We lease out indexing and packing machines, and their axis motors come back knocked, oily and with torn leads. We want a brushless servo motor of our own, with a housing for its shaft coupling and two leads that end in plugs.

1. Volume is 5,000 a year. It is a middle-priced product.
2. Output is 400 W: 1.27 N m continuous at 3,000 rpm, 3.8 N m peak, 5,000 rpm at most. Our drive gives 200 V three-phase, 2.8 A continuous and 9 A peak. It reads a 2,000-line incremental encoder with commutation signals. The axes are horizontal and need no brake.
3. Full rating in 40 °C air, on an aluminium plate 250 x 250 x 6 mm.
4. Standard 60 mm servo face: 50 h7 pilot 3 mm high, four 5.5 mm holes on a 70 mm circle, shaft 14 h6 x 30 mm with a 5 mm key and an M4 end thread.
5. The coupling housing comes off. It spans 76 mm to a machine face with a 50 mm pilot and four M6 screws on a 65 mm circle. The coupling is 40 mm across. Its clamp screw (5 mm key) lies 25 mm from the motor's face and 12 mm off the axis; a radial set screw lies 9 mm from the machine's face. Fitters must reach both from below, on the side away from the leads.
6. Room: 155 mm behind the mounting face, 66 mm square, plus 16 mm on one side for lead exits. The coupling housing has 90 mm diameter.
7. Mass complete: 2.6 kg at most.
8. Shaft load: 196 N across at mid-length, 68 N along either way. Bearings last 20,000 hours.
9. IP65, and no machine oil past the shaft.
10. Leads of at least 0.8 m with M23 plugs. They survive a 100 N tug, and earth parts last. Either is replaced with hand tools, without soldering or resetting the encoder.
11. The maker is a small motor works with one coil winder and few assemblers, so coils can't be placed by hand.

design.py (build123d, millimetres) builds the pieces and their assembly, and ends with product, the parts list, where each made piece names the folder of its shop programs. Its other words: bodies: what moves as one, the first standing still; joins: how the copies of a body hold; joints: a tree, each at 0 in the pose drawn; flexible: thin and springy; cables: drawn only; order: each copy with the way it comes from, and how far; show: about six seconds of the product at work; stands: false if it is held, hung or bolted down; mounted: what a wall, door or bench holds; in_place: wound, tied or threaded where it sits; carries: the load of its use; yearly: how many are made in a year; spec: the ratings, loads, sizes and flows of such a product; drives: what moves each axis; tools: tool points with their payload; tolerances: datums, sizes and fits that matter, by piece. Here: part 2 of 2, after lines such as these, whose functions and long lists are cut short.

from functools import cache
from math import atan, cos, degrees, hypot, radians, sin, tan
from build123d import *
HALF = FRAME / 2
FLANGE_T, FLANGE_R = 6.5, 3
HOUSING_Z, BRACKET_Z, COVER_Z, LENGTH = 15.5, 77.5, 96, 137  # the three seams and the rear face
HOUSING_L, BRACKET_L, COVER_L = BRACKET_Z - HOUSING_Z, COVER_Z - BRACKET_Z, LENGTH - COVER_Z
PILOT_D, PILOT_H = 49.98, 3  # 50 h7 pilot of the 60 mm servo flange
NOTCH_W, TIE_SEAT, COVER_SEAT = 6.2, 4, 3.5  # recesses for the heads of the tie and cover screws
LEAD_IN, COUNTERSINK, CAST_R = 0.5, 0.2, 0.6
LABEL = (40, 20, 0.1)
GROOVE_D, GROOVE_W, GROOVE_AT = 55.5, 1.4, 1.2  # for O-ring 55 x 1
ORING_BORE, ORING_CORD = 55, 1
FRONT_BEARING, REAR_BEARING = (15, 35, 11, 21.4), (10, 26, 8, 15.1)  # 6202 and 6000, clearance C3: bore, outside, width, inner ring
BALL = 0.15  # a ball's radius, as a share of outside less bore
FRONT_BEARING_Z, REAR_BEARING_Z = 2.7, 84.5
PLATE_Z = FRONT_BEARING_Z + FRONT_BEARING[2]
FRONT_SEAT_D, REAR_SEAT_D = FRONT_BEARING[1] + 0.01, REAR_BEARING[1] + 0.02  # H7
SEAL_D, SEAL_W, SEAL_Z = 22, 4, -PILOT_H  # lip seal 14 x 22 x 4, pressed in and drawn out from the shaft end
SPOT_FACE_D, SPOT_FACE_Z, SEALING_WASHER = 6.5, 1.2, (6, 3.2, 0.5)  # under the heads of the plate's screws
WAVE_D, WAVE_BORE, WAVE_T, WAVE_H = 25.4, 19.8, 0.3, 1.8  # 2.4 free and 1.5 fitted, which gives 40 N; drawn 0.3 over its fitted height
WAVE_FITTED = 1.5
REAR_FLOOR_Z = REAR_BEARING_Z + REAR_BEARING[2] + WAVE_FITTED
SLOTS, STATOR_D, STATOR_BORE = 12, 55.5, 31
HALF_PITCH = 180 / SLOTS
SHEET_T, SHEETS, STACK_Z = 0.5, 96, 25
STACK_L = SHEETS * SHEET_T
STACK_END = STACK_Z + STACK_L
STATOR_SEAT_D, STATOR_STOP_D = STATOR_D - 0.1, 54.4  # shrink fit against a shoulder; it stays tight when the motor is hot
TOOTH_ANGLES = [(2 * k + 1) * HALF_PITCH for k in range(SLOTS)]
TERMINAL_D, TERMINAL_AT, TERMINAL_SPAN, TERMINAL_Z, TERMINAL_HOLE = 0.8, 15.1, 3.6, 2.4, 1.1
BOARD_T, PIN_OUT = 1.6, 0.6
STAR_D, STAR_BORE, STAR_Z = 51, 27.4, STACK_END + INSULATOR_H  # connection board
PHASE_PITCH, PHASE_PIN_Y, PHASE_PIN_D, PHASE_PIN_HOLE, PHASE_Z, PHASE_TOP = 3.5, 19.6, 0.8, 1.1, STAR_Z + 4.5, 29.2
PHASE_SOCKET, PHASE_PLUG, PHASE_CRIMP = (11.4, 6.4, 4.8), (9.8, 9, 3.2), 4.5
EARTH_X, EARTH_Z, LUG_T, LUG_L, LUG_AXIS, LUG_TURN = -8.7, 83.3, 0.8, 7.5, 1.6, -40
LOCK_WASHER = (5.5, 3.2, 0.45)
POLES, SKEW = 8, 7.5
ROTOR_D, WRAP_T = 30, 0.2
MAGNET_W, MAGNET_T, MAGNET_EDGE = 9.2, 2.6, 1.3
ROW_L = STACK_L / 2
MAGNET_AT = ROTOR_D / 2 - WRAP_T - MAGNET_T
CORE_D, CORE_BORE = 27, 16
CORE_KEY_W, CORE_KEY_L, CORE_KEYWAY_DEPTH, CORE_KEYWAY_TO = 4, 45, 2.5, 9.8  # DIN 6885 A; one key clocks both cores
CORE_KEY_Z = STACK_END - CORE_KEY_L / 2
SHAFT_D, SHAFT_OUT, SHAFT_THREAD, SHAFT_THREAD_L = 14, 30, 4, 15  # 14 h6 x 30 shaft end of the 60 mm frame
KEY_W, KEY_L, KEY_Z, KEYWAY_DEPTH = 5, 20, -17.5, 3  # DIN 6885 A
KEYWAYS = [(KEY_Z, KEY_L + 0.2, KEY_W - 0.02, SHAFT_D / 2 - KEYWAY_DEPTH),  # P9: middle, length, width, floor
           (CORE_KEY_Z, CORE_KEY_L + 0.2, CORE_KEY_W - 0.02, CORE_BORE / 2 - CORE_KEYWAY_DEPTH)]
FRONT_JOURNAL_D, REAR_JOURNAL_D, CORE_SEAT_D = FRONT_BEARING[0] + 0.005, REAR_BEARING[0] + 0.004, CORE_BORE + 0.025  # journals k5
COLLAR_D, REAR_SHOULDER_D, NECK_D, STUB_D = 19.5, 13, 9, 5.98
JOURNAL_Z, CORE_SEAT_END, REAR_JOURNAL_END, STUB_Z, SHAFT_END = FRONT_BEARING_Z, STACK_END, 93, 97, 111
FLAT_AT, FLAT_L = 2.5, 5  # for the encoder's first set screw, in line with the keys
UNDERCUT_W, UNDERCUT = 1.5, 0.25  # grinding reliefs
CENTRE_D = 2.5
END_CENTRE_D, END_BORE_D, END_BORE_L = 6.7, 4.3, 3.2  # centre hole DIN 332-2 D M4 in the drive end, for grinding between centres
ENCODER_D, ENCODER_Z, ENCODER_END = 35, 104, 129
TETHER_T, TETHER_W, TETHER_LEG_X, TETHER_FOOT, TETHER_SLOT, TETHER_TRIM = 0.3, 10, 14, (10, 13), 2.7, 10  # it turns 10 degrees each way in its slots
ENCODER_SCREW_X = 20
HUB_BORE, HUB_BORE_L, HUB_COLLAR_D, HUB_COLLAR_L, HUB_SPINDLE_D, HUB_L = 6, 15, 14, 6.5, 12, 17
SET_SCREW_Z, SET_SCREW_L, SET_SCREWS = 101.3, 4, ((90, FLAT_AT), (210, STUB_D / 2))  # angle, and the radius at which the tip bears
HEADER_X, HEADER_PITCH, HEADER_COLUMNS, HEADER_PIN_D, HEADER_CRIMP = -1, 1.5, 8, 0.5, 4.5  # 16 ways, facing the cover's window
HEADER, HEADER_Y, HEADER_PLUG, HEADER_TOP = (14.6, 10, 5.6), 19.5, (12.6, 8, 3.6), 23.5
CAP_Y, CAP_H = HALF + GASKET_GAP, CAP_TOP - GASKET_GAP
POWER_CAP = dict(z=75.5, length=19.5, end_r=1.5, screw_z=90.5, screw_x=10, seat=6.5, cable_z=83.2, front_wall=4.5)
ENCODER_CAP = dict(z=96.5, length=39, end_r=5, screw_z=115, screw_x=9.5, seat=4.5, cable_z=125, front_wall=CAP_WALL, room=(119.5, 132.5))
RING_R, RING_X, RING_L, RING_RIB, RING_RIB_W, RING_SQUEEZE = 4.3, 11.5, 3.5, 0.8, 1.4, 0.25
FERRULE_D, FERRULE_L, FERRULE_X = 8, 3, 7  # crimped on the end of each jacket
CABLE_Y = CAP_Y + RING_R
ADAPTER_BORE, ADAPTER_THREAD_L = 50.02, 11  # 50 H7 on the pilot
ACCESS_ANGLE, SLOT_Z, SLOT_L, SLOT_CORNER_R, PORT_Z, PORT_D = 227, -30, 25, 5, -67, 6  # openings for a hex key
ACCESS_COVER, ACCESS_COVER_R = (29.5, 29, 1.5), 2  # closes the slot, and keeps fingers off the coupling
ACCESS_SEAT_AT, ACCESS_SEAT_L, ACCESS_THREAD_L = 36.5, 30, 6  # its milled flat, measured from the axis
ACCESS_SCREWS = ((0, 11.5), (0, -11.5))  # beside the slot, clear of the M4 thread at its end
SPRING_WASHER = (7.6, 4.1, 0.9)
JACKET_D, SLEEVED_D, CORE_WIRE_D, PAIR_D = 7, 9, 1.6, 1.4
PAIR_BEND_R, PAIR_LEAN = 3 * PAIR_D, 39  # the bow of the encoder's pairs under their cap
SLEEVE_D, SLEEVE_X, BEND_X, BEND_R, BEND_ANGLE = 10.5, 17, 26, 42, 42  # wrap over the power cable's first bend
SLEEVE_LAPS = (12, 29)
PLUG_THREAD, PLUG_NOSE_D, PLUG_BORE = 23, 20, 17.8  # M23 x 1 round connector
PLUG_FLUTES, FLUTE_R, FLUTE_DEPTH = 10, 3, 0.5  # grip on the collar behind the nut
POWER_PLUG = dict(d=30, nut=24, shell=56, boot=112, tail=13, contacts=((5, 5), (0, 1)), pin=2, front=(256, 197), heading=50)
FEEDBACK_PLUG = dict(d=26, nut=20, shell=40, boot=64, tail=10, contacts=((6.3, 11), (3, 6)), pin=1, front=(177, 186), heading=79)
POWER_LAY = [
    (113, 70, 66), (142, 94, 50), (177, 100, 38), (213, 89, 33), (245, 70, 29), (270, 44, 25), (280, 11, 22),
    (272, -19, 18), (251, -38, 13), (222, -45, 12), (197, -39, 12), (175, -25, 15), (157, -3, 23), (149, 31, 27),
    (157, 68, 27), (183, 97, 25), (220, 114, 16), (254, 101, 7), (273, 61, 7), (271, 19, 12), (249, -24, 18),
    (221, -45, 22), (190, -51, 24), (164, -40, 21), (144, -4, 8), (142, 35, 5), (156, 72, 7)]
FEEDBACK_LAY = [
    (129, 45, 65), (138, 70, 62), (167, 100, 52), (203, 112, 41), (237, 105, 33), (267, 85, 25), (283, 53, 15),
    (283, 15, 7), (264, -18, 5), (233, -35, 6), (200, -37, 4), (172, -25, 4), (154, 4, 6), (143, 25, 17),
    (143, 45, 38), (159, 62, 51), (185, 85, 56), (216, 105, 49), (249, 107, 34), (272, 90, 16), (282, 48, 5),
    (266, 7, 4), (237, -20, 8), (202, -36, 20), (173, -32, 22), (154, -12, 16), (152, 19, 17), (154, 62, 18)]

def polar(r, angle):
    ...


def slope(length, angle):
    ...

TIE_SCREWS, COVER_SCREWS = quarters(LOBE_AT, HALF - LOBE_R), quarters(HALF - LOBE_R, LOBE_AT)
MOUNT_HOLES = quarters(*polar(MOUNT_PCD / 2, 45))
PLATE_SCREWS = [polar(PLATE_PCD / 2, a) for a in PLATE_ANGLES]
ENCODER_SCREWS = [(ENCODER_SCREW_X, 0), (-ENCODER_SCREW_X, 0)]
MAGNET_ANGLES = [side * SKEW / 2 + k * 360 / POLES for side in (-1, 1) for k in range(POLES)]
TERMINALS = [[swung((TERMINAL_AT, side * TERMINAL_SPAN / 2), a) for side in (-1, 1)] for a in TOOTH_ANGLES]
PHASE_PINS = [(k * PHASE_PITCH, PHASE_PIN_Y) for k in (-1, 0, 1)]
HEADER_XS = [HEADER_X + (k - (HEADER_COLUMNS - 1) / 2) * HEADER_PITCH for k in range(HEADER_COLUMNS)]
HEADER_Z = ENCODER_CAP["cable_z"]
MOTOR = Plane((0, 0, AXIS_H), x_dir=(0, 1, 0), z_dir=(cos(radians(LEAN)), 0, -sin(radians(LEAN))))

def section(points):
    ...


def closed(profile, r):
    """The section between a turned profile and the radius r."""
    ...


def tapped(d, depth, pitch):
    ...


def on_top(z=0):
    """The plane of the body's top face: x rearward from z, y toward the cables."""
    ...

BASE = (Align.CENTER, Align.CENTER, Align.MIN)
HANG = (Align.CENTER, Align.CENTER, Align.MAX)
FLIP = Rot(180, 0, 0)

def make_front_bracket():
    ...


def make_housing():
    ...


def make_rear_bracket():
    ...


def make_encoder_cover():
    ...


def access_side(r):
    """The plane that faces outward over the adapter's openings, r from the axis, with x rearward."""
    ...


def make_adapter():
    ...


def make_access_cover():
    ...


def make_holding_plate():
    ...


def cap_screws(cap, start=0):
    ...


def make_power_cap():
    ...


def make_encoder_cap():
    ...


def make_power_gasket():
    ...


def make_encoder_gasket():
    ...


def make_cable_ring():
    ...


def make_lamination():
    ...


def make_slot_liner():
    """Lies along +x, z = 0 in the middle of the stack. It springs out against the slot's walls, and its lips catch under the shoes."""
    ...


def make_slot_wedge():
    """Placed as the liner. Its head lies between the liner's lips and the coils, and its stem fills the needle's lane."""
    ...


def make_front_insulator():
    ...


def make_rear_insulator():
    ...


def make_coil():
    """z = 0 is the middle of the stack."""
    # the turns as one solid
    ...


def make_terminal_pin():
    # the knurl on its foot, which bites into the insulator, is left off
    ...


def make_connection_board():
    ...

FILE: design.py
# ---------------------------------------------------------------- rotor
def shaft_profiles(stock=0):
    """The two ends of the shaft, each from its tip to the collar; stock is left on the seats for grinding."""
    end, front, rear, seat, stub = (d / 2 + stock for d in (SHAFT_D, FRONT_JOURNAL_D, REAR_JOURNAL_D, CORE_SEAT_D, STUB_D))
    collar, shoulder, neck = COLLAR_D / 2, REAR_SHOULDER_D / 2, NECK_D / 2
    return ([(SHAFT_D / 2 - 0.8 + stock, -SHAFT_OUT), (end, -SHAFT_OUT + 0.8), (end, JOURNAL_Z - 1.5), (front, JOURNAL_Z),
             (front, PLATE_Z), (collar - 0.3, PLATE_Z), (collar, PLATE_Z + 0.3)],
            [(stub - 0.4, SHAFT_END), (stub, SHAFT_END - 0.4), (stub, STUB_Z), (neck, STUB_Z), (neck, REAR_JOURNAL_END + 1.5),
             (rear, REAR_JOURNAL_END), (rear, REAR_BEARING_Z), (shoulder, REAR_BEARING_Z), (shoulder, CORE_SEAT_END + 1.5),
             (CORE_SEAT_D / 2 - 0.4, CORE_SEAT_END + 1.5), (seat, CORE_SEAT_END), (seat, STACK_Z), (collar - 0.3, STACK_Z), (collar, STACK_Z - 0.3)])


SHAFT_RELIEFS = [(FRONT_JOURNAL_D, PLATE_Z - UNDERCUT_W), (CORE_SEAT_D, STACK_Z), (REAR_JOURNAL_D, REAR_BEARING_Z), (STUB_D, STUB_Z)]


def make_shaft():
    front, rear = shaft_profiles()
    with BuildPart() as part:
        revolve(closed(front + rear[::-1], 0), Axis.Z)
        with BuildSketch(Plane.XZ):
            for d, z in SHAFT_RELIEFS:
                with Locations((d / 2 - UNDERCUT, z)):
                    Rectangle(1, UNDERCUT_W, align=Align.MIN)
            Polygon((0, SHAFT_END), (0, SHAFT_END - slope(CENTRE_D / 2, 60)), (CENTRE_D / 2, SHAFT_END), align=None)
            with Locations((0, -SHAFT_OUT)):
                cone_r, bore_r = END_CENTRE_D / 2, END_BORE_D / 2
                Polygon((0, 0), (cone_r, 0), (bore_r, slope(cone_r - bore_r, 60)), (bore_r, END_BORE_L), (0, END_BORE_L + slope(bore_r, 20)), align=None)
        revolve(axis=Axis.Z, mode=Mode.SUBTRACT)
        with Locations(Pos(0, 0, -SHAFT_OUT) * FLIP):
            add(tapped(SHAFT_THREAD, SHAFT_THREAD_L, 0.7), mode=Mode.SUBTRACT)
        for z, length, width, floor in KEYWAYS:
            with BuildSketch(Plane((0, floor, z), x_dir=(0, 0, 1), z_dir=(0, 1, 0))):
                SlotOverall(length, width)
            extrude(amount=width, mode=Mode.SUBTRACT)
        with Locations((0, FLAT_AT, SET_SCREW_Z)):
            Box(STUB_D, 1, FLAT_L, align=(Align.CENTER, Align.MIN, Align.CENTER), mode=Mode.SUBTRACT)
    return part.part


def core_outline():
    """Eight flat magnet seats with a locating rib between each two."""
    with BuildSketch() as sketch:
        Circle(CORE_D / 2)
        with PolarLocations(MAGNET_AT, POLES):
            Trapezoid(MAGNET_W + 0.1 + 2 * slope(MAGNET_T, 20), MAGNET_T, 70, rotation=90, align=(Align.CENTER, Align.MAX), mode=Mode.SUBTRACT)
    return sketch.sketch


def core_keyway():
    """Half the skew off a pole's middle: the second core goes on turned end for end, which gives the whole skew."""
    with BuildSketch() as sketch:
        RectangleRounded(CORE_KEYWAY_TO, CORE_KEY_W + 0.05, 0.2, rotation=90 + SKEW / 2, align=(Align.MIN, Align.CENTER))
    return sketch.sketch


CORE_BORE_PROFILE = [(CORE_BORE / 2 + 0.4, 0), (CORE_BORE / 2, 0.4), (CORE_BORE / 2, ROW_L - 0.4), (CORE_BORE / 2 + 0.4, ROW_L)]


def make_rotor_core():
    with BuildPart() as part:
        extrude(core_outline(), ROW_L)
        revolve(closed(CORE_BORE_PROFILE, 0), Axis.Z, mode=Mode.SUBTRACT)
        extrude(core_keyway(), ROW_L, mode=Mode.SUBTRACT)
    return part.part


def make_magnet():
    with BuildPart() as part:
        with BuildSketch():
            with BuildLine():
                Polyline((MAGNET_EDGE, MAGNET_W / 2), (0, MAGNET_W / 2), (0, -MAGNET_W / 2), (MAGNET_EDGE, -MAGNET_W / 2))
                ThreePointArc((MAGNET_EDGE, -MAGNET_W / 2), (MAGNET_T, 0), (MAGNET_EDGE, MAGNET_W / 2))
            make_face()
        extrude(amount=ROW_L - 0.2)
    return part.part


def tube(outside, bore, length):
    with BuildPart() as part:
        Cylinder(outside / 2, length, align=BASE)
        Cylinder(bore / 2, length, align=BASE, mode=Mode.SUBTRACT)
    return part.part


def make_rotor_wrap():
    # the resin between the magnets' crowns is left out
    return tube(ROTOR_D, ROTOR_D - 2 * WRAP_T, STACK_L)


def make_key(length, width):
    with BuildPart() as part:
        with BuildSketch():
            SlotOverall(length, width)
        extrude(amount=width)
        chamfer(part.edges().filter_by(Plane.XY), 0.25)
    return part.part


# ---------------------------------------------------------------- encoder, in motor coordinates
def header_pins():
    return [Pos(x, 0, HEADER_Z + side * HEADER_PITCH / 2) * Rot(-90, 0, 0) for x in HEADER_XS for side in (1, -1)]


def make_encoder():
    """The closed case with its spring tether and its socket."""
    with BuildPart() as part:
        with Locations((0, 0, ENCODER_Z)):
            Cylinder(ENCODER_D / 2, ENCODER_END - ENCODER_Z, align=BASE)
        fillet(part.edges().group_by(Axis.Z)[-1], 1)
        with BuildSketch(Plane.XZ):  # tether: a bridge on the case, two legs and two slotted feet
            with Locations((0, COVER_Z)):
                Rectangle(2 * (TETHER_LEG_X + TETHER_T), ENCODER_Z - COVER_Z, align=(Align.CENTER, Align.MIN))
                Rectangle(2 * TETHER_LEG_X, ENCODER_Z - COVER_Z - TETHER_T, align=(Align.CENTER, Align.MIN), mode=Mode.SUBTRACT)
        extrude(amount=TETHER_W / 2, both=True)
        with BuildSketch(Plane.XY.offset(COVER_Z)):
            with PolarLocations(TETHER_LEG_X, 2):
                RectangleRounded(*TETHER_FOOT, 1.5, align=(Align.MIN, Align.CENTER))
            for angle in (0, 180):
                with BuildLine(mode=Mode.PRIVATE) as middle:
                    CenterArc((0, 0), ENCODER_SCREW_X, angle - TETHER_TRIM, 2 * TETHER_TRIM)
                SlotArc(middle.wire(), TETHER_SLOT, mode=Mode.SUBTRACT)
        extrude(amount=TETHER_T)
        with Locations((0, 0, STUB_Z)):
            Cylinder(HUB_SPINDLE_D / 2 + 0.03, HUB_L + 0.2, align=BASE, mode=Mode.SUBTRACT)
        with Locations((HEADER_X, HEADER_Y, HEADER_Z)):
            Box(*HEADER, align=(Align.CENTER, Align.MAX, Align.CENTER))
        with Locations((HEADER_X, HEADER_TOP, HEADER_Z)):
            Box(HEADER_PLUG[0] + 0.1, HEADER_PLUG[1], HEADER_PLUG[2] + 0.1, align=(Align.CENTER, Align.MAX, Align.CENTER), mode=Mode.SUBTRACT)
            Box(3.1, HEADER_PLUG[1], HEADER[2], align=(Align.CENTER, Align.MAX, Align.MIN), mode=Mode.SUBTRACT)  # keyway
        with Locations(*[Pos(0, HEADER_TOP - HEADER_CRIMP, 0) * pin for pin in header_pins()]):
            Cylinder(HEADER_PIN_D / 2, HEADER_PLUG[1] - HEADER_CRIMP, align=HANG)
    return part.part


def make_encoder_hub():
    bore, collar, spindle = HUB_BORE / 2, HUB_COLLAR_D / 2, HUB_SPINDLE_D / 2
    with BuildPart() as part:
        revolve(section([(r, STUB_Z + z) for r, z in [
            (0, HUB_BORE_L), (bore, HUB_BORE_L), (bore, 0.3), (bore + 0.3, 0), (collar, 0), (collar, HUB_COLLAR_L), (spindle, HUB_COLLAR_L),
            (spindle, HUB_L), (0, HUB_L)]]), Axis.Z)
        with Locations(*[Pos(0, 0, SET_SCREW_Z) * Rot(0, 0, a) * Rot(0, 90, 0) for a, _ in SET_SCREWS]):
            Cylinder(3 / 2, HUB_COLLAR_D, align=BASE, mode=Mode.SUBTRACT)
    return part.part


def make_header_plug():
    with BuildPart() as part:
        with Locations((HEADER_X, HEADER_TOP, HEADER_Z)):
            Box(*HEADER_PLUG, align=(Align.CENTER, Align.MAX, Align.CENTER))
        chamfer(part.edges().group_by(Axis.Y)[0], 0.4)
        with Locations((HEADER_X, HEADER_TOP, HEADER_Z)):  # key
            Box(3, HEADER_PLUG[1] - 1, HEADER[2] / 2, align=(Align.CENTER, Align.MAX, Align.MIN))
        with Locations((HEADER_X, HEADER_TOP, HEADER_Z)):  # the crimp chambers as one
            Box(HEADER_COLUMNS * HEADER_PITCH - 0.1, HEADER_CRIMP, 2.6, align=(Align.CENTER, Align.MAX, Align.CENTER), mode=Mode.SUBTRACT)
        with Locations(*[Pos(0, HEADER_TOP, 0) * pin for pin in header_pins()]):
            Cylinder(HEADER_PIN_D / 2, HEADER_PLUG[1], align=HANG, mode=Mode.SUBTRACT)
    return part.part


# ---------------------------------------------------------------- bought parts
def cap_screw(d, length, head_d, head_h, key, crown=None):
    with BuildPart() as part:
        Cylinder(head_d / 2, head_h, align=BASE)
        fillet(part.edges().group_by(Axis.Z)[-1], crown or d / 10)
        Cylinder(d / 2, length, align=HANG)
        chamfer(part.edges().group_by(Axis.Z)[0], 0.12 * d)
        with BuildSketch(Plane.XY.offset(head_h)):
            RegularPolygon(key / 2, 6, major_radius=False)
        extrude(amount=-0.55 * head_h, mode=Mode.SUBTRACT)
    return part.part


def make_m3(length):
    return cap_screw(3, length, 5.5, 3, 2.5)


def make_m25(length):
    return cap_screw(2.5, length, 4.5, 2.5, 2)


def make_adapter_screw():
    return cap_screw(4, 16, 7, 2.8, 2.5, crown=0.8)


def make_set_screw():
    with BuildPart() as part:
        Cylinder(3 / 2, SET_SCREW_L, align=HANG)
        chamfer(part.edges().group_by(Axis.Z)[0], 0.36)
        with BuildSketch():
            RegularPolygon(1.5 / 2, 6, major_radius=False)
        extrude(amount=-1.5, mode=Mode.SUBTRACT)
    return part.part


def make_sealing_washer():
    return tube(*SEALING_WASHER)


def make_ferrule():
    return tube(FERRULE_D, JACKET_D, FERRULE_L)  # its crimp dents are left off


def make_lock_washer():
    return tube(*LOCK_WASHER)  # its serrations are left off


def make_spring_washer():
    with BuildPart() as part:
        add(tube(*SPRING_WASHER))
        with Locations(Pos(SPRING_WASHER[0] / 2, 0, 0) * Rot(20, 0, 0)):
            Box(SPRING_WASHER[0] / 2 + 1, 0.3, 4, mode=Mode.SUBTRACT)
    return part.part


def make_inner_ring(bore, outside, width, ring):
    with BuildPart() as part:
        add(tube(ring, bore, width))
        chamfer(part.edges().filter_by(GeomType.CIRCLE).group_by(SortBy.RADIUS)[0], 0.3)
        with Locations((0, 0, width / 2)):  # raceway
            Torus((bore + outside) / 4, BALL * (outside - bore) + 0.02, mode=Mode.SUBTRACT)
    return part.part


def make_outer_ring(bore, outside, width, ring):
    """With both seals and the row of balls."""
    race = outside - ring + bore
    with BuildPart() as part:
        add(tube(outside, race, width))
        chamfer(part.edges().filter_by(GeomType.CIRCLE).group_by(SortBy.RADIUS)[-1], 0.3)
        with Locations((0, 0, 0.4), (0, 0, width - 1)):
            add(tube(race + 1, ring + 0.5, 0.6))
        with Locations((0, 0, width / 2)):  # the balls as one ring
            Torus((bore + outside) / 4, BALL * (outside - bore))
    return part.part


def make_lip_seal():
    """Open toward z = 0: the lip faces the machine and keeps its oil out."""
    r, lip, back = SEAL_D / 2, SHAFT_D / 2 - 0.1, SEAL_W - 1
    with BuildPart() as part:
        revolve(section([(r - 1.2, 0), (r - 0.3, 0), (r + 0.1, LEAD_IN), (r + 0.1, SEAL_W), (lip + 0.5, SEAL_W), (lip + 0.7, back - 0.4),
                         (lip, 1.4), (lip + 0.7, 0.6), (lip + 1.8, 0.6), (lip + 1.6, back), (r - 1.2, back)]), Axis.Z)
    return part.part


def make_o_ring():
    with BuildPart() as part:
        Torus((ORING_BORE + ORING_CORD) / 2, ORING_CORD / 2)
    return part.part


def make_wave_washer():
    """Three waves about z = 0."""
    rise, steps = (WAVE_H - WAVE_T) / 2, 24
    with BuildPart() as part:
        for half in (0, 180):
            for k in range(steps // 2 + 1):
                angle = half + k * 360 / steps
                with BuildSketch(Plane.XZ.rotated((0, 0, angle))):
                    with Locations(((WAVE_D + WAVE_BORE) / 4, rise * cos(radians(3 * angle)))):
                        Rectangle((WAVE_D - WAVE_BORE) / 2, WAVE_T)
            loft()
    return part.part


def make_phase_socket():
    """Stands on the connection board and opens upward."""
    width, height, thick = PHASE_SOCKET
    y, z = PHASE_PIN_Y - 1 + height / 2, PHASE_Z - STAR_Z - BOARD_T
    with BuildPart() as part:
        with Locations((0, y, z)):
            Box(width, height, thick)
        with Locations((0, PHASE_PIN_Y, 0)):
            Box(width, 2, 1, align=BASE)
        with Locations((0, PHASE_TOP - PHASE_PLUG[1] / 2, z)):
            Box(PHASE_PLUG[0] + 0.1, PHASE_PLUG[1], PHASE_PLUG[2] + 0.1, mode=Mode.SUBTRACT)
            with Locations((PHASE_PITCH / 2, 0, 0)):  # keyway
                Box(1.1, PHASE_PLUG[1], thick, align=BASE, mode=Mode.SUBTRACT)
        with Locations(*PHASE_PINS):
            Cylinder(PHASE_PIN_D / 2, BOARD_T + PIN_OUT, align=HANG)
        with Locations(*[Pos(x, PHASE_TOP - PHASE_CRIMP, z) * Rot(90, 0, 0) for x, _ in PHASE_PINS]):  # contact posts
            Cylinder(PHASE_PIN_D / 2, PHASE_TOP - PHASE_CRIMP - PHASE_PIN_Y, align=BASE)
    return part.part


def make_phase_plug():
    with BuildPart() as part:
        Box(*PHASE_PLUG, align=(Align.CENTER, Align.MAX, Align.CENTER))
        chamfer(part.edges().group_by(Axis.Y)[0], 0.4)
        with Locations((PHASE_PITCH / 2, 0, 0)):  # key
            Box(1, PHASE_PLUG[1] - 1, PHASE_PLUG[2] / 2 + 0.6, align=(Align.CENTER, Align.MAX, Align.MIN))
        with Locations((PHASE_PITCH / 2, 0, PHASE_PLUG[2] / 2 + 0.3)):  # grip, standing out of the window
            Box(4, 7, 0.8)
        with Locations(*[Pos(x, 0, 0) * Rot(90, 0, 0) for x, _ in PHASE_PINS]):
            Cylinder(1, PHASE_CRIMP, align=BASE, mode=Mode.SUBTRACT)
            Cylinder(PHASE_PIN_D / 2, PHASE_PLUG[1], align=BASE, mode=Mode.SUBTRACT)
    return part.part


def make_earth_lug():
    with BuildPart() as part:
        with BuildSketch():
            Circle(5.5 / 2)
            Rectangle(LUG_L - 2, 2.4, align=(Align.MIN, Align.CENTER))
            Circle(3.2 / 2, mode=Mode.SUBTRACT)
        extrude(amount=LUG_T)
        with Locations(Pos(LUG_L, 0, LUG_AXIS) * Rot(0, 90, 0)):
            Cylinder(1.4, 4, align=HANG)
            Cylinder(CORE_WIRE_D / 2 + 0.05, 3, align=HANG, mode=Mode.SUBTRACT)
    return part.part


def make_plug_nut(plug):
    """The coupling nut of a round plug, with two knurled bands; z runs from the mating face toward the cable."""
    r, length, teeth, rows = plug["d"] / 2, plug["nut"], 40, 5
    band = 0.37 * length
    with BuildPart() as part:
        revolve(closed([(r - 1.2, 0), (r - 0.6, 0.6), (r - 0.6, length)], 0), Axis.Z)
        for start in (0.8, length - band - 0.3):
            for row in range(rows + 1):
                with BuildSketch(Plane.XY.offset(start + row * band / rows)):
                    Polygon(*[polar(r - 0.25 * ((k + row) % 2), k * 180 / teeth) for k in range(2 * teeth)], align=None)
            loft(ruled=True)
        Cylinder(PLUG_THREAD / 2, length - 3, align=BASE, mode=Mode.SUBTRACT)
        Cylinder(PLUG_NOSE_D / 2 + 0.05, length, align=BASE, mode=Mode.SUBTRACT)
    return part.part


def make_plug_shell(plug):
    r, nut, end, nose, collar = plug["d"] / 2, plug["nut"], plug["shell"], PLUG_NOSE_D / 2, PLUG_THREAD / 2 - 0.6
    with BuildPart() as part:
        revolve(closed([(nose - 0.4, 2), (nose, 2.4), (nose, nut - 6), (collar, nut - 6), (collar, nut - 3.05), (nose, nut - 3.05),
                        (nose, nut + 0.05), (r - 0.5, nut + 0.05), (r - 0.5, nut + 9), (r - 1.2, nut + 9.7), (r - 1.2, end + 12),
                        (r - 5, end + 16)], 0), Axis.Z)
        with Locations((0, 0, nut + 0.05)):
            with PolarLocations(r - 0.5 + FLUTE_R - FLUTE_DEPTH, PLUG_FLUTES):
                Cylinder(FLUTE_R, 10, align=BASE, mode=Mode.SUBTRACT)
        Cylinder(PLUG_BORE / 2, 10, align=BASE, mode=Mode.SUBTRACT)
        with Locations((0, PLUG_BORE / 2 - 0.4, 2)):  # key
            Box(2, 1.2, 8, align=BASE)
        for radius, count in plug["contacts"]:
            with Locations((0, 0, 3.5)):
                with PolarLocations(radius, count, 90 + 180 / count):
                    Cylinder(plug["pin"] / 2, 7, align=BASE)
    return part.part


def make_plug_boot(plug, cable_d):
    r, end, tail = plug["d"] / 2, plug["shell"], plug["tail"] / 2
    with BuildPart() as part:
        revolve(section([(r - 1.2, end), (r - 0.4, end), (r - 0.4, end + 13), (r - 1.2, end + 16), (r - 3.5, end + 19), (tail + 1.5, end + 22),
                         (tail, plug["boot"]), (cable_d / 2, plug["boot"]), (cable_d / 2, end + 16), (r - 5, end + 16), (r - 1.2, end + 12)]), Axis.Z)
    return part.part


def make_bend_sleeve():
    """Straight along +x up to the origin, then bending toward +z."""
    with BuildPart() as part:
        with BuildSketch(Plane.YZ) as wall:
            Circle(SLEEVE_D / 2)
            Circle(SLEEVED_D / 2, mode=Mode.SUBTRACT)
        extrude(amount=SLEEVE_X - BEND_X)
        revolve(wall.sketch, Axis((0, 0, BEND_R), (0, -1, 0)), BEND_ANGLE)
        with Locations(*[Pos(0, 0, BEND_R) * Rot(0, -a, 0) * Pos(0, 0, -BEND_R) * Rot(0, 90, 0) for a in SLEEVE_LAPS]):  # where the wrap laps
            Torus(SLEEVE_D / 2, 0.5)
    return part.part


def make_label():
    with BuildPart() as part:
        with BuildSketch():
            RectangleRounded(LABEL[0], LABEL[1], 1.5)
        extrude(amount=LABEL[2])
    return part.part


# ---------------------------------------------------------------- places
def at(x=0, y=0, z=0, turn=0):
    return MOTOR.location * Pos(x, y, z) * Rot(0, 0, turn)


def top(z, x=0, y=HALF):
    """Standing on the top face, with x rearward."""
    return MOTOR.location * Pos(x, y - HALF, 0) * on_top(z).location


def spot(x, y, z):
    return list(MOTOR.from_local_coords((x, y, z)))


def way(x, y, z):
    return list((MOTOR.x_dir * x + MOTOR.y_dir * y + MOTOR.z_dir * z).normalized())


def plug_plane(plug):
    return Plane((*plug["front"], plug["d"] / 2), x_dir=polar(1, plug["heading"] - 90), z_dir=polar(-1, plug["heading"]))


if __name__ == "__main__":
    lamination, liner, wedge, coil, pin = make_lamination(), make_slot_liner(), make_slot_wedge(), make_coil(), make_terminal_pin()
    core, magnet, o_ring, cable_ring, ferrule = make_rotor_core(), make_magnet(), make_o_ring(), make_cable_ring(), make_ferrule()
    tie_screw, cover_screw, plate_screw, access_screw, adapter_screw = make_m3(80), make_m3(45), make_m3(16), make_m3(6), make_adapter_screw()
    encoder_screw, long_cap_screw, short_cap_screw, set_screw = make_m25(6), make_m25(10), make_m25(8), make_set_screw()
    washer, sealing_washer, plate_seat = make_spring_washer(), make_sealing_washer(), SPOT_FACE_Z - SEALING_WASHER[2]
    stack_middle, o_ring_at = STACK_Z + STACK_L / 2, GROOVE_AT + GROOVE_W / 2
    assembly = Compound(children=[
        at(z=HOUSING_Z) * make_housing(),  # Housing-1
        at() * make_front_bracket(),  # Front bracket-1
        at(z=BRACKET_Z) * make_rear_bracket(),  # Rear bracket-1
        at(z=COVER_Z) * make_encoder_cover(),  # Encoder cover-1
        at() * make_adapter(),  # Adapter-1
        *[at(z=z) * o_ring for z in (HOUSING_Z + o_ring_at, BRACKET_Z - o_ring_at, COVER_Z + o_ring_at)],  # O-ring
        *[at(x, y, TIE_SEAT) * FLIP * tie_screw for x, y in TIE_SCREWS],  # Tie screw
        *[at(x, y, LENGTH - COVER_SEAT) * cover_screw for x, y in COVER_SCREWS],  # Cover screw
        *[at(x, y, FLANGE_T, 200) * washer for x, y in MOUNT_HOLES],  # Spring washer
        *[at(x, y, FLANGE_T + SPRING_WASHER[2]) * adapter_screw for x, y in MOUNT_HOLES],  # Adapter screw
        at() * access_side(ACCESS_SEAT_AT).location * Pos(SLOT_Z, 0) * make_access_cover(),  # Access cover-1
        *[at() * access_side(ACCESS_SEAT_AT + ACCESS_COVER[2]).location * Pos(SLOT_Z + x, y) * access_screw for x, y in ACCESS_SCREWS],  # Access cover screw
        at(HALF, 0, HOUSING_Z + HOUSING_L / 2) * Rot(0, 90, 0) * make_label(),  # Rating label-1
        *[at(z=STACK_Z + k * SHEET_T) * lamination for k in range(SHEETS)],  # Lamination
        *[at(z=stack_middle, turn=a - HALF_PITCH) * liner for a in TOOTH_ANGLES],  # Slot liner
        *[at(z=stack_middle, turn=a - HALF_PITCH) * wedge for a in TOOTH_ANGLES],  # Slot wedge
        at(z=STACK_Z) * FLIP * make_front_insulator(),  # Front insulator-1
        at(z=STACK_END) * make_rear_insulator(),  # Rear insulator-1
        *[at(x, y, STACK_END + TERMINAL_Z) * pin for pair in TERMINALS for x, y in pair],  # Terminal pin
        *[at(z=stack_middle, turn=a) * coil for a in TOOTH_ANGLES],  # Coil
        at(z=STAR_Z) * make_connection_board(),  # Connection board-1
        at(z=STAR_Z + BOARD_T) * make_phase_socket(),  # Phase socket-1
        at(0, PHASE_TOP, PHASE_Z) * make_phase_plug(),  # Phase plug-1
        top(EARTH_Z, EARTH_X) * Rot(0, 0, 90 + LUG_TURN) * make_earth_lug(),  # Earth lug-1
        top(EARTH_Z, EARTH_X, HALF + LUG_T) * make_lock_washer(),  # Lock washer-1
        top(EARTH_Z, EARTH_X, HALF + LUG_T + LOCK_WASHER[2]) * make_m3(6),  # Earth screw-1
        at() * make_shaft(),  # Shaft-1
        top(KEY_Z, 0, SHAFT_D / 2 - KEYWAY_DEPTH) * make_key(KEY_L, KEY_W),  # Key-1
        top(CORE_KEY_Z, 0, CORE_BORE / 2 - CORE_KEYWAY_DEPTH) * make_key(CORE_KEY_L, CORE_KEY_W),  # Core key-1
        at(z=STACK_Z, turn=-SKEW / 2) * core,  # Rotor core-1
        at(z=STACK_END, turn=SKEW / 2) * Rot(0, 180, 0) * core,  # Rotor core-2
        *[at(z=STACK_Z + k // POLES * ROW_L + 0.1, turn=a) * Pos(MAGNET_AT, 0) * magnet for k, a in enumerate(MAGNET_ANGLES)],  # Magnet
        at(z=STACK_Z) * make_rotor_wrap(),  # Rotor wrap-1
        at(z=FRONT_BEARING_Z) * make_inner_ring(*FRONT_BEARING),  # Front inner ring-1
        at(z=FRONT_BEARING_Z) * make_outer_ring(*FRONT_BEARING),  # Front outer ring-1
        at(z=REAR_BEARING_Z) * make_inner_ring(*REAR_BEARING),  # Rear inner ring-1
        at(z=REAR_BEARING_Z) * make_outer_ring(*REAR_BEARING),  # Rear outer ring-1
        at(z=PLATE_Z) * make_holding_plate(),  # Holding plate-1
        *[at(x, y, plate_seat) * sealing_washer for x, y in PLATE_SCREWS],  # Sealing washer
        *[at(x, y, plate_seat) * FLIP * plate_screw for x, y in PLATE_SCREWS],  # Plate screw
        at(z=SEAL_Z) * make_lip_seal(),  # Lip seal-1
        at(z=REAR_FLOOR_Z - WAVE_FITTED / 2) * make_wave_washer(),  # Wave washer-1
        at() * make_encoder(),  # Encoder-1
        at() * make_encoder_hub(),  # Encoder hub-1
        *[at(x, y, COVER_Z + TETHER_T) * encoder_screw for x, y in ENCODER_SCREWS],  # Encoder screw
        at() * make_header_plug(),  # Header plug-1
        *[at(z=SET_SCREW_Z, turn=a) * Pos(r + SET_SCREW_L, 0) * Rot(0, 90, 0) * set_screw for a, r in SET_SCREWS],  # Set screw
        top(POWER_CAP["z"]) * make_power_gasket(),  # Power gasket-1

        top(POWER_CAP["z"], 0, CAP_Y) * make_power_cap(),  # Power cap-1
        *[top(z, x, HALF + POWER_CAP["seat"]) * long_cap_screw for z, x in cap_screws(POWER_CAP)],  # Power cap screw
        top(ENCODER_CAP["z"]) * make_encoder_gasket(),  # Encoder gasket-1
        top(ENCODER_CAP["z"], 0, CAP_Y) * make_encoder_cap(),  # Encoder cap-1
        *[top(z, x, HALF + ENCODER_CAP["seat"]) * short_cap_screw for z, x in cap_screws(ENCODER_CAP)],  # Encoder cap screw
        *[top(cap["cable_z"], RING_X, CAP_Y) * cable_ring for cap in (POWER_CAP, ENCODER_CAP)],  # Cable ring
        *[at(FERRULE_X, CABLE_Y, cap["cable_z"]) * Rot(0, 90, 0) * ferrule for cap in (POWER_CAP, ENCODER_CAP)],  # Ferrule
        at(BEND_X, CABLE_Y, POWER_CAP["cable_z"]) * make_bend_sleeve(),  # Bend sleeve-1
        plug_plane(POWER_PLUG).location * make_plug_shell(POWER_PLUG),  # Power plug-1
        plug_plane(POWER_PLUG).location * make_plug_nut(POWER_PLUG),  # Power plug nut-1
        plug_plane(POWER_PLUG).location * make_plug_boot(POWER_PLUG, SLEEVED_D),  # Power boot-1
        plug_plane(FEEDBACK_PLUG).location * make_plug_shell(FEEDBACK_PLUG),  # Feedback plug-1
        plug_plane(FEEDBACK_PLUG).location * make_plug_nut(FEEDBACK_PLUG),  # Feedback plug nut-1
        plug_plane(FEEDBACK_PLUG).location * make_plug_boot(FEEDBACK_PLUG, JACKET_D),  # Feedback boot-1
    ])


# ---------------------------------------------------------------- product
def copies(name, last, first=1):
    return [f"{name}-{k}" for k in range(first, last + 1)]


def thread(d, pitch, start, end, male=False):
    return {"male": male, "d": d, "pitch": pitch, "from": list(start), "to": list(end)}


def fit(d, z, least, most, **more):
    """A round face, drawn d across, that is held between two limits."""
    return {"at": [0, -d / 2, z], "size": [round(least - d, 3), round(most - d, 3)], **more}


def put(names, direction, travel):
    return {"put": [names] if isinstance(names, str) else names, "from": direction, "travel": travel}


def with_washer(screw, washer, direction, travel):
    """The washer goes on its screw first, and the two go in together."""
    group = screw.lower().replace("-", " ")
    return [{"group": group, "steps": [{"put": [screw]}, put(washer, [-v for v in direction], 20)]}, put(f"@{group}", direction, travel)]


def inside(d, finish, *points):
    """A wire through points and directions in motor coordinates."""
    return {"d": d, "finish": finish, "through": [["frame", spot(*p), way(*v)] for p, v in points]}


def in_jacket(up, rear):
    """A power core's way inside the jacket, through the ferrule and the cable ring."""
    return [((x, CABLE_Y + up * CORE_PITCH, POWER_Z + rear * CORE_PITCH), OUT) for x in (FERRULE_X, RING_X + RING_L)]


def bowed_pair(x, up, rear):
    """A pair's way from the header plug to its place in the jacket. The bow is its slack for the encoder's trim."""
    across, along = polar(1, PAIR_LEAN)
    x0, y0 = x - PAIR_BEND_R * (1 - across), HEADER_TOP + PAIR_BEND_R * along
    r = (CABLE_Y + up - y0) / (1 + along)
    turn = [((x0 + r * (across - u), y0 + r * (along + v), HEADER_Z + share * rear), (v, u, 0))
            for (u, v), share in ((polar(1, -PAIR_LEAN), 0), (polar(1, PAIR_LEAN), 0.8))]
    return [((x, HEADER_TOP - HEADER_CRIMP, HEADER_Z), UP), ((x, HEADER_TOP, HEADER_Z), UP), *turn, ((FERRULE_X, CABLE_Y + up, FEEDBACK_Z + rear), OUT)]


def flying_lead(d, start, lay, plug):
    plane = plug_plane(plug)
    head = [(Vector(spot(*p)), Vector(way(*v))) for p, v in start]
    tail = [(plane.origin + plane.z_dir * z, -plane.z_dir) for z in (plug["boot"] + 4, plug["shell"] + 16)]
    line = [head[-1][0], *map(Vector, lay), tail[0][0]]
    turns = [(b, ((b - a).normalized() * (c - b).length + (c - b).normalized() * (b - a).length).normalized()) for a, b, c in zip(line, line[1:], line[2:])]
    return {"d": d, "finish": "black rubber", "through": [["frame", list(p), list(v)] for p, v in head + turns + tail]}


OUT, UP, REAR = (1, 0, 0), (0, 1, 0), (0, 0, 1)
FRONT_WAY, REAR_WAY, UP_WAY = way(0, 0, -1), way(*REAR), way(*UP)
POWER_Z, FEEDBACK_Z, CORE_PITCH = POWER_CAP["cable_z"], ENCODER_CAP["cable_z"], 1.15
LUG_WAY = (cos(radians(LUG_TURN)), 0, -sin(radians(LUG_TURN)))
PHASE_CORES = [inside(CORE_WIRE_D, colour, ((x, PHASE_TOP - PHASE_CRIMP, PHASE_Z), UP), ((x, PHASE_TOP - 0.5, PHASE_Z), UP),
                      *in_jacket(dy, dz))
               for (x, _), (dy, dz), colour in zip(PHASE_PINS, ((1, -1), (-1, -1), (-1, 1)), ("red plastic", "white plastic", "black plastic"))]
# the earth core loops into the bay between the cap's bosses, so that it is the last to come taut
EARTH_CORE = inside(CORE_WIRE_D, "green plastic", ((EARTH_X + (LUG_L - 2) * LUG_WAY[0], HALF + LUG_AXIS, EARTH_Z + (LUG_L - 2) * LUG_WAY[2]), LUG_WAY),
                    ((2, 33, 90.5), (1, 1, 0)), ((3.5, 37, 87.5), (0, 0.2, -1)), *in_jacket(1, 1))
PAIR_PLACES = [polar(2.1, a) for a in (180, 225, 135, 270, 90, 315, 45, 0)]
PAIRS = [inside(PAIR_D, f"{colour} plastic", *bowed_pair(x, -a, b))
         for x, (a, b), colour in zip(HEADER_XS, PAIR_PLACES, ("red", "blue", "green", "yellow", "brown", "grey", "white", "black"))]
FIRST_BEND = [((RING_X + RING_L, CABLE_Y, POWER_Z), OUT)] + [
    ((BEND_X + BEND_R * sin(radians(a)), CABLE_Y, POWER_Z + BEND_R * (1 - cos(radians(a)))), (cos(radians(a)), 0, sin(radians(a))))
    for a in (0, BEND_ANGLE / 2, BEND_ANGLE)]
LAMINATIONS, MAGNETS, COILS = copies("Lamination", SHEETS), copies("Magnet", 2 * POLES), copies("Coil", SLOTS)
LINERS, WEDGES, PINS = copies("Slot liner", SLOTS), copies("Slot wedge", SLOTS), copies("Terminal pin", 2 * SLOTS)
PLATE_FASTENERS = [with_washer(*pair, FRONT_WAY, 25) for pair in zip(copies("Plate screw", 3), copies("Sealing washer", 3))]
BLACK = "#15171b paint"
ENCODER = "hollow-shaft optical encoder, 35 diameter, 6 bore, 2000 lines ABZ and 8-pole UVW, RS-422, 5 V 0.2 A, 115 C, with spring tether"

product = {
    "name": "400 W brushless servo motor, 60 mm frame, with coupling adapter",
    "yearly": 5000,
    "pieces": {
        "Housing": {"folder": "housing", "material": "aluminium 6063-T6", "finish": BLACK},
        "Front bracket": {"folder": "front_bracket", "material": "aluminium A380", "finish": BLACK},
        "Rear bracket": {"folder": "rear_bracket", "material": "aluminium A380", "finish": BLACK},
        "Encoder cover": {"folder": "encoder_cover", "material": "aluminium A380", "finish": BLACK},
        "Adapter": {"folder": "adapter", "material": "aluminium 6061-T6", "finish": "aluminium"},
        "Access cover": {"folder": "access_cover", "material": "aluminium 6061-T6", "finish": "aluminium"},
        "Power cap": {"folder": "power_cap", "material": "aluminium A380", "finish": BLACK},
        "Encoder cap": {"folder": "encoder_cap", "material": "aluminium A380", "finish": BLACK},
        "Power gasket": {"folder": "power_gasket", "material": "rubber NBR", "finish": "black rubber"},
        "Encoder gasket": {"folder": "encoder_gasket", "material": "rubber NBR", "finish": "black rubber"},
        "Cable ring": {"folder": "cable_ring", "material": "rubber NBR", "finish": "black rubber"},
        "Lamination": {"folder": "lamination", "material": "electrical steel M400-50A", "finish": "steel"},
        # class F laminate 0.25 thick: PET film between two layers of resin-treated polyester fleece
        "Slot liner": {"folder": "slot_liner", "material": "PET", "finish": "white plastic", "flexible": True},
        "Slot wedge": {"folder": "slot_wedge", "material": "PBT-GF30 V0", "finish": "#e6dfc8 plastic"},
        "Front insulator": {"folder": "front_insulator", "material": "PBT-GF30 V0", "finish": "#e6dfc8 plastic"},
        "Rear insulator": {"folder": "rear_insulator", "material": "PBT-GF30 V0", "finish": "#e6dfc8 plastic"},
        "Connection board": {"folder": "connection_board", "material": "FR4", "finish": "green plastic"},
        "Shaft": {"folder": "shaft", "material": "steel C45", "finish": "steel"},
        "Rotor core": {"folder": "rotor_core", "material": "sintered steel", "finish": "steel"},
        "Holding plate": {"folder": "holding_plate", "material": "structural steel S355", "finish": "zinc steel"},
        "Coil": {"bought": "enamelled copper winding wire 0.56 mm, grade 2, class F: 50 turns wound on the tooth", "material": "copper", "finish": "copper", "grams": 13.6},
        "Terminal pin": {"bought": "tinned bobbin terminal pin 0.8 x 6.8, with a knurled foot", "material": "phosphor bronze", "finish": "tin", "grams": 0.03},
        "Magnet": {"bought": "neodymium loaf magnet N45SH 23.8 x 9.2 x 2.6, nickel-plated", "material": "NdFeB", "finish": "nickel", "grams": 3.6},
        "Rotor wrap": {"bought": "aramid roving cord in epoxy resin, wound on", "material": "aramid", "finish": "#c9a53a plastic", "grams": 1.2},
        # both bearings are sealed, with clearance C3
        "Front inner ring": {"bought": "BEARING 6202"},
        "Front outer ring": {"bought": "BEARING 6202"},
        "Rear inner ring": {"bought": "BEARING 6000"},
        "Rear outer ring": {"bought": "BEARING 6000"},
        "Wave washer": {"bought": "wave spring washer 25.4 x 19.8 x 0.3, 2.4 free, for a 6000 bearing", "material": "spring steel", "finish": "blackened steel", "flexible": True, "grams": 0.5},
        "Lip seal": {"bought": "radial shaft seal 14 x 22 x 4, NBR, grease-packed", "material": "rubber NBR", "finish": "black rubber", "grams": 1.8},
        "O-ring": {"bought": "ORING 55x1", "material": "rubber NBR"},
        "Key": {"bought": "parallel key DIN 6885 A 5 x 5 x 20", "material": "steel C45", "finish": "steel", "grams": 3.7},
        "Core key": {"bought": "parallel key DIN 6885 A 4 x 4 x 45", "material": "steel C45", "finish": "steel", "grams": 5.5},
        "Encoder": {"bought": ENCODER, "material": "aluminium", "finish": "black plastic", "grams": 45},
        "Encoder hub": {"bought": ENCODER, "material": "stainless steel 304", "finish": "stainless steel", "grams": 14,
                        "threads": [thread(3, 0.5, (*polar(HUB_COLLAR_D / 2, a), SET_SCREW_Z), (*polar(HUB_BORE / 2, a), SET_SCREW_Z)) for a, _ in SET_SCREWS]},
        "Tie screw": {"bought": "motor tie screw, socket head M3 x 80, class 12.9", "material": "alloy steel 42CrMo4", "finish": "blackened steel", "grams": 4.8,
                      "threads": [thread(3, 0.5, (0, 0, -62), (0, 0, -80), male=True)]},
        "Cover screw": {"bought": "ISO4762 M3x45", "finish": "blackened steel"},
        "Plate screw": {"bought": "ISO4762 M3x16", "finish": "blackened steel"},
        "Sealing washer": {"bought": "soft aluminium sealing washer 3.2 x 6 x 0.5", "material": "aluminium", "finish": "aluminium", "grams": 0.03},
        "Earth screw": {"bought": "ISO4762 M3x6", "finish": "zinc steel"},
        "Access cover screw": {"bought": "ISO4762 M3x6", "finish": "zinc steel"},
        "Lock washer": {"bought": "serrated safety washer 3.2 x 5.5 x 0.45, zinc-plated", "material": "spring steel", "finish": "zinc steel", "grams": 0.05},
        "Encoder screw": {"bought": "ISO4762 M2.5x6"},
        "Power cap screw": {"bought": "ISO4762 M2.5x10", "finish": "blackened steel"},
        "Encoder cap screw": {"bought": "ISO4762 M2.5x8", "finish": "blackened steel"},
        "Set screw": {"bought": "ISO4026 M3x4"},
        "Adapter screw": {"bought": "low-head socket cap screw DIN 7984 M4 x 16, A2", "material": "stainless steel 304", "finish": "stainless steel", "grams": 2.1,
                          "threads": [thread(4, 0.7, (0, 0, 0), (0, 0, -16), male=True)]},
        "Spring washer": {"bought": "spring lock washer DIN 127 B 4, A2", "material": "stainless steel 304", "finish": "stainless steel", "grams": 0.2},
        "Phase socket": {"bought": "keyed 3-pole board connector, 3.5 mm pitch, side entry, 300 V 10 A, 125 C", "material": "PA6 V0", "finish": "white plastic", "grams": 0.8},
        "Phase plug": {"bought": "keyed 3-pole crimp plug, 3.5 mm pitch, 300 V 10 A, 125 C", "material": "PA6 V0", "finish": "white plastic", "grams": 0.7},
        "Earth lug": {"bought": "earth ring terminal M3, 0.75 mm2, tinned", "material": "copper", "finish": "tin", "grams": 0.25},
        "Header plug": {"bought": "keyed 16-way crimp plug, two rows at 1.5 mm pitch, 1 A, 105 C", "material": "PA6 V0", "finish": "white plastic", "grams": 0.5},
        "Ferrule": {"bought": "crimp ferrule 8 x 7 x 3 for a 7 cable, tinned brass", "material": "brass C260", "finish": "tin", "grams": 0.3},
        "Power plug": {"bought": "M23 power cable plug, 5 + PE, 630 V 20 A", "material": "zinc", "finish": "nickel", "grams": 85},
        "Power plug nut": {"bought": "M23 power cable plug, 5 + PE, 630 V 20 A", "material": "zinc", "finish": "nickel", "grams": 30},
        "Feedback plug": {"bought": "M23 signal cable plug, 17 ways, shielded, 3 A", "material": "zinc", "finish": "nickel", "grams": 55},
        "Feedback plug nut": {"bought": "M23 signal cable plug, 17 ways, shielded, 3 A", "material": "zinc", "finish": "nickel", "grams": 20},
        "Power boot": {"bought": "adhesive-lined heat-shrink boot 30 / 9", "material": "rubber", "finish": "black rubber", "grams": 7},
        "Feedback boot": {"bought": "adhesive-lined heat-shrink boot 26 / 7", "material": "rubber", "finish": "black rubber", "grams": 3},
        "Bend sleeve": {"bought": "heat-shrink cable sleeve 12.7 x 38", "material": "rubber", "finish": "black rubber", "grams": 1},
        "Rating label": {"bought": "self-adhesive polyester label 40 x 20", "material": "PET", "finish": "light grey plastic", "grams": 0.1},
    },
    "bodies": {
        "frame": ["Housing-1"],
        "rotor": ["Shaft-1", "Key-1", "Core key-1", *copies("Rotor core", 2), *MAGNETS, "Rotor wrap-1", "Front inner ring-1", "Rear inner ring-1",
                  "Encoder hub-1", *copies("Set screw", 2)],
    },
    "joins": [
        *[[a, b, "glue"] for a, b in zip(LAMINATIONS, LAMINATIONS[1:])],  # bonding varnish
        *[[sheet, "Housing-1", "press"] for sheet in LAMINATIONS[2:-1]],
        *[[name, coil, "glue"] for names in (LINERS, WEDGES) for name, coil in zip(names, COILS)],  # impregnating varnish
        ["Front insulator-1", LAMINATIONS[0], "glue"], ["Rear insulator-1", LAMINATIONS[-1], "glue"],  # pegged, then varnished
        *[[coil, f"{end} insulator-1", "tie"] for coil in COILS for end in ("Front", "Rear")],
        *[[pin, "Rear insulator-1", "press"] for pin in PINS],
        *[[pin, other, "solder"] for k, pin in enumerate(PINS) for other in (COILS[k // 2], "Connection board-1")],
        ["Phase socket-1", "Connection board-1", "solder"],
        # both plugs hold by their sprung contacts and a friction lock, and pull out by hand
        ["Phase plug-1", "Phase socket-1", "press"], ["Header plug-1", "Encoder-1", "press"],
        *[[name, "Shaft-1", "press"] for name in ("Rotor core-1", "Rotor core-2", "Front inner ring-1", "Rear inner ring-1", "Key-1", "Core key-1")],
        *[[name, f"Rotor core-{k // POLES + 1}", "glue"] for k, name in enumerate(MAGNETS)],
        *[["Rotor wrap-1", name, "tie"] for name in MAGNETS],
        ["Lip seal-1", "Front bracket-1", "press"], ["Rating label-1", "Housing-1", "glue"],
        ["Power boot-1", "Power plug-1", "glue"], ["Feedback boot-1", "Feedback plug-1", "glue"],
    ],
    "joints": [{"name": "shaft", "type": "hinge", "on": "frame", "moves": "rotor", "at": spot(0, 0, FRONT_BEARING_Z), "axis": FRONT_WAY}],
    # Warm, 0.47 N m per ampere: 1.27 N m within 2.8 A, and 3.8 N m within 9 A; 3,000 rpm rated, 5,000 at most.
    # A phase has 1.7 ohms cold. The continuous rating should hold on a 250 x 250 x 6 aluminium plate in air at 40 C, but is still to be tested. By estimate:
    #   70 W of loss, housing 90 C, winding 120 C; through the adapter 11 K more, so 131 C against class F's 155.
    "drives": [{"joint": "shaft", "by": ["Coil-1", "Magnet-1"], "rated": 1.27, "peak": 3.8, "speed": 3000 * 6, "brake": False}],
    "tools": [{"on": "Shaft-1", "at": spot(0, 0, -SHAFT_OUT / 2), "payload_kg": 20}],
    # Motor rail: the cabinet's drive gives 3 x 200 V, 2.8 A rated and 9 A peak, through four of the power plug's poles and 0.75 mm2 cores;
    #   U, V, W go by the phase plug to the connection board and the twelve coils, earth to its own screw in the rear bracket.
    # Encoder rail: the drive gives 5 V, 0.2 A, through the feedback plug and one pair to the encoder;
    #   six more pairs return A, B, Z, U, V, W as RS-422, and the last lead is the shield's drain.
    # There is no brake or fan. Fuses, the overload trip, the stop button and safe torque off are in the drive.
    # A ferrule crimped on each jacket bears on the cap's wall and takes a pull on the cable; the ring, bonded to the jacket, seals it.
    "cables": [
        *PHASE_CORES, EARTH_CORE, *PAIRS,
        inside(JACKET_D, "black rubber", ((FERRULE_X, CABLE_Y, POWER_Z), OUT), ((RING_X + RING_L, CABLE_Y, POWER_Z), OUT)),
        flying_lead(SLEEVED_D, FIRST_BEND, POWER_LAY, POWER_PLUG),
        flying_lead(JACKET_D, [((x, CABLE_Y, FEEDBACK_Z), OUT) for x in (FERRULE_X, RING_X + RING_L + 5)], FEEDBACK_LAY, FEEDBACK_PLUG),
    ],
    # Tie, plate, cover, encoder and set screws go in with thread-locker.
    "order": [
        {"put": LAMINATIONS[:1]}, *[put(sheet, REAR_WAY, 2) for sheet in LAMINATIONS[1:]],
        put(LINERS, REAR_WAY, 52), put("Front insulator-1", FRONT_WAY, 5), put("Rear insulator-1", REAR_WAY, 5), put(PINS, REAR_WAY, 4),
        {"put": COILS, "in_place": "wound"},  # the winder wraps each end on its pin
        put(WEDGES, REAR_WAY, 64),
        {"group": "star board", "steps": [{"put": ["Connection board-1"]}, put("Phase socket-1", REAR_WAY, 5)]},
        put("@star board", REAR_WAY, 5),  # all 24 joints lie open, inside the socket; then the stator is varnished and flash-tested at 1.5 kV
        put("Housing-1", FRONT_WAY, 62),  # at 200 C, its keyway over the stator's tab
        {"group": "rear end", "steps": [
            {"put": ["Rear bracket-1"]}, put("O-ring-2", FRONT_WAY, 6), put("O-ring-3", REAR_WAY, 6), put("Wave washer-1", FRONT_WAY, 23)]},
        put("@rear end", REAR_WAY, 18),
        {"group": "rotor", "steps": [
            {"put": ["Shaft-1"]}, put("Core key-1", UP_WAY, 6), put("Rotor core-1", REAR_WAY, 90), put("Rotor core-2", REAR_WAY, 68),
            *[put(name, way(*polar(1, a), 0), 5) for name, a in zip(MAGNETS, MAGNET_ANGLES)],  # poles alternate, north over the key
            {"put": ["Rotor wrap-1"], "in_place": "wound"},
            put(["Rear inner ring-1", "Rear outer ring-1"], REAR_WAY, 33)]},
        *[group for group, _ in PLATE_FASTENERS],
        {"group": "front end", "steps": [
            {"put": ["Front bracket-1"]}, put("O-ring-1", REAR_WAY, 6), put(["Front inner ring-1", "Front outer ring-1"], REAR_WAY, 20),
            put("Holding plate-1", REAR_WAY, 10), *[step for _, step in PLATE_FASTENERS],
            put("@rotor", REAR_WAY, 54),  # pressed in against a sleeve under the inner ring, with retaining compound on the front journal
            put("Lip seal-1", FRONT_WAY, 34)]},  # over a thimble that covers the keyway
        put("@front end", FRONT_WAY, 102),
        put(copies("Tie screw", 4), FRONT_WAY, 90),
        put("Power gasket-1", UP_WAY, 5), put("Phase plug-1", UP_WAY, 14), put("Earth lug-1", UP_WAY, 5),
        *with_washer("Earth screw-1", "Lock washer-1", UP_WAY, 10),  # on bare metal: the caps' seats are masked from paint
        put(["Cable ring-1", "Ferrule-1"], UP_WAY, 9), put("Power cap-1", UP_WAY, 14), put(copies("Power cap screw", 2), UP_WAY, 20),
        # The set screw beside the hub's index mark goes on the shaft's flat, which puts U, V, W within the tether's trim of the poles.
        put(["Encoder-1", "Encoder hub-1"], REAR_WAY, 18),
        *[put(f"Set screw-{k + 1}", way(*polar(1, a), 0), 8) for k, (a, _) in enumerate(SET_SCREWS)],
        # Phasing: direct current from U to V locks the rotor, the case is turned in its slots until signal U switches,
        #   and these screws are tightened. Driven from the shaft, U must then switch within 1 degree of the U-V voltage's zero.
        put(copies("Encoder screw", 2), REAR_WAY, 42),
        put("Encoder cover-1", REAR_WAY, 36), put(copies("Cover screw", 4), REAR_WAY, 52),
        put("Encoder gasket-1", UP_WAY, 5), put("Header plug-1", UP_WAY, 15),  # down through the gasket's and the cover's windows
        put(["Cable ring-2", "Ferrule-2"], UP_WAY, 9), put("Encoder cap-1", UP_WAY, 14), put(copies("Encoder cap screw", 2), UP_WAY, 20),
        put("Bend sleeve-1", UP_WAY, 15),
        *[step for name, plug in (("Power", POWER_PLUG), ("Feedback", FEEDBACK_PLUG)) for step in (
            put([f"{name} plug-1", f"{name} plug nut-1"], [0, 0, 1], 30), put(f"{name} boot-1", list(plug_plane(plug).z_dir), 20))],
        put("Rating label-1", way(*OUT), 5), put("Key-1", UP_WAY, 6), put("Adapter-1", FRONT_WAY, 34),
        *[step for pair in zip(copies("Adapter screw", 4), copies("Spring washer", 4)) for step in with_washer(*pair, REAR_WAY, 150)],
        put("Access cover-1", way(*polar(1, ACCESS_ANGLE), 0), 10), put(copies("Access cover screw", 2), way(*polar(1, ACCESS_ANGLE), 0), 12),
    ],
    "show": [*[{"move": {"shaft": 90 * k}, "seconds": 0.5} for k in (1, 2, 3, 4)],
             {"move": {"shaft": 1800}, "seconds": 2, "steady": True}, {"move": {"shaft": 0}, "seconds": 2}],
    "tolerances": {
        "Shaft": {"features": [
            fit(SHAFT_D, KEY_Z, 13.989, 14, ra=0.4),  # 14 h6
            fit(FRONT_JOURNAL_D, FRONT_BEARING_Z + 4, 15.001, 15.009, ra=0.4),  # 15 k5
            fit(REAR_JOURNAL_D, REAR_BEARING_Z + 4, 10.001, 10.007, ra=0.4)]},  # 10 k5
        "Front bracket": {"features": [
            fit(PILOT_D, -1, 49.975, 50),  # 50 h7
            fit(FRONT_SEAT_D, FRONT_BEARING_Z + 4, 35, 35.025, ra=0.8)]},  # 35 H7
        "Rear bracket": {"features": [fit(REAR_SEAT_D, REAR_BEARING_Z + 4 - BRACKET_Z, 26, 26.021, ra=0.8)]},  # 26 H7
        "Adapter": {"features": [fit(ADAPTER_BORE, -2, 50, 50.025)]},  # 50 H7
        "Lamination": {"features": [fit(STATOR_D, SHEET_T / 2, 55.46, 55.54)]},  # for the shrink fit
        "Housing": {"features": [fit(STATOR_SEAT_D, HOUSING_L / 2, 55.38, 55.4, ra=0.8)]},  # likewise
    },
    "stands": False,
    "mounted": ["Adapter-1"],
    "carries": [{"on": ["Shaft-1"], "newtons": 196}],
    "spec": {
        "grams": 2300,
        "volts": 200, "watts": 400,
        "loads": [{"joint": "shaft", "newton_metres": 3.8}, {"on": "Shaft-1", "newtons": 68, "way": REAR_WAY, "at": spot(0, 0, -SHAFT_OUT)}],
        "mates": [["Front bracket-1", "PCD 70"], ["Adapter-1", "PCD 65"]],
    },
}
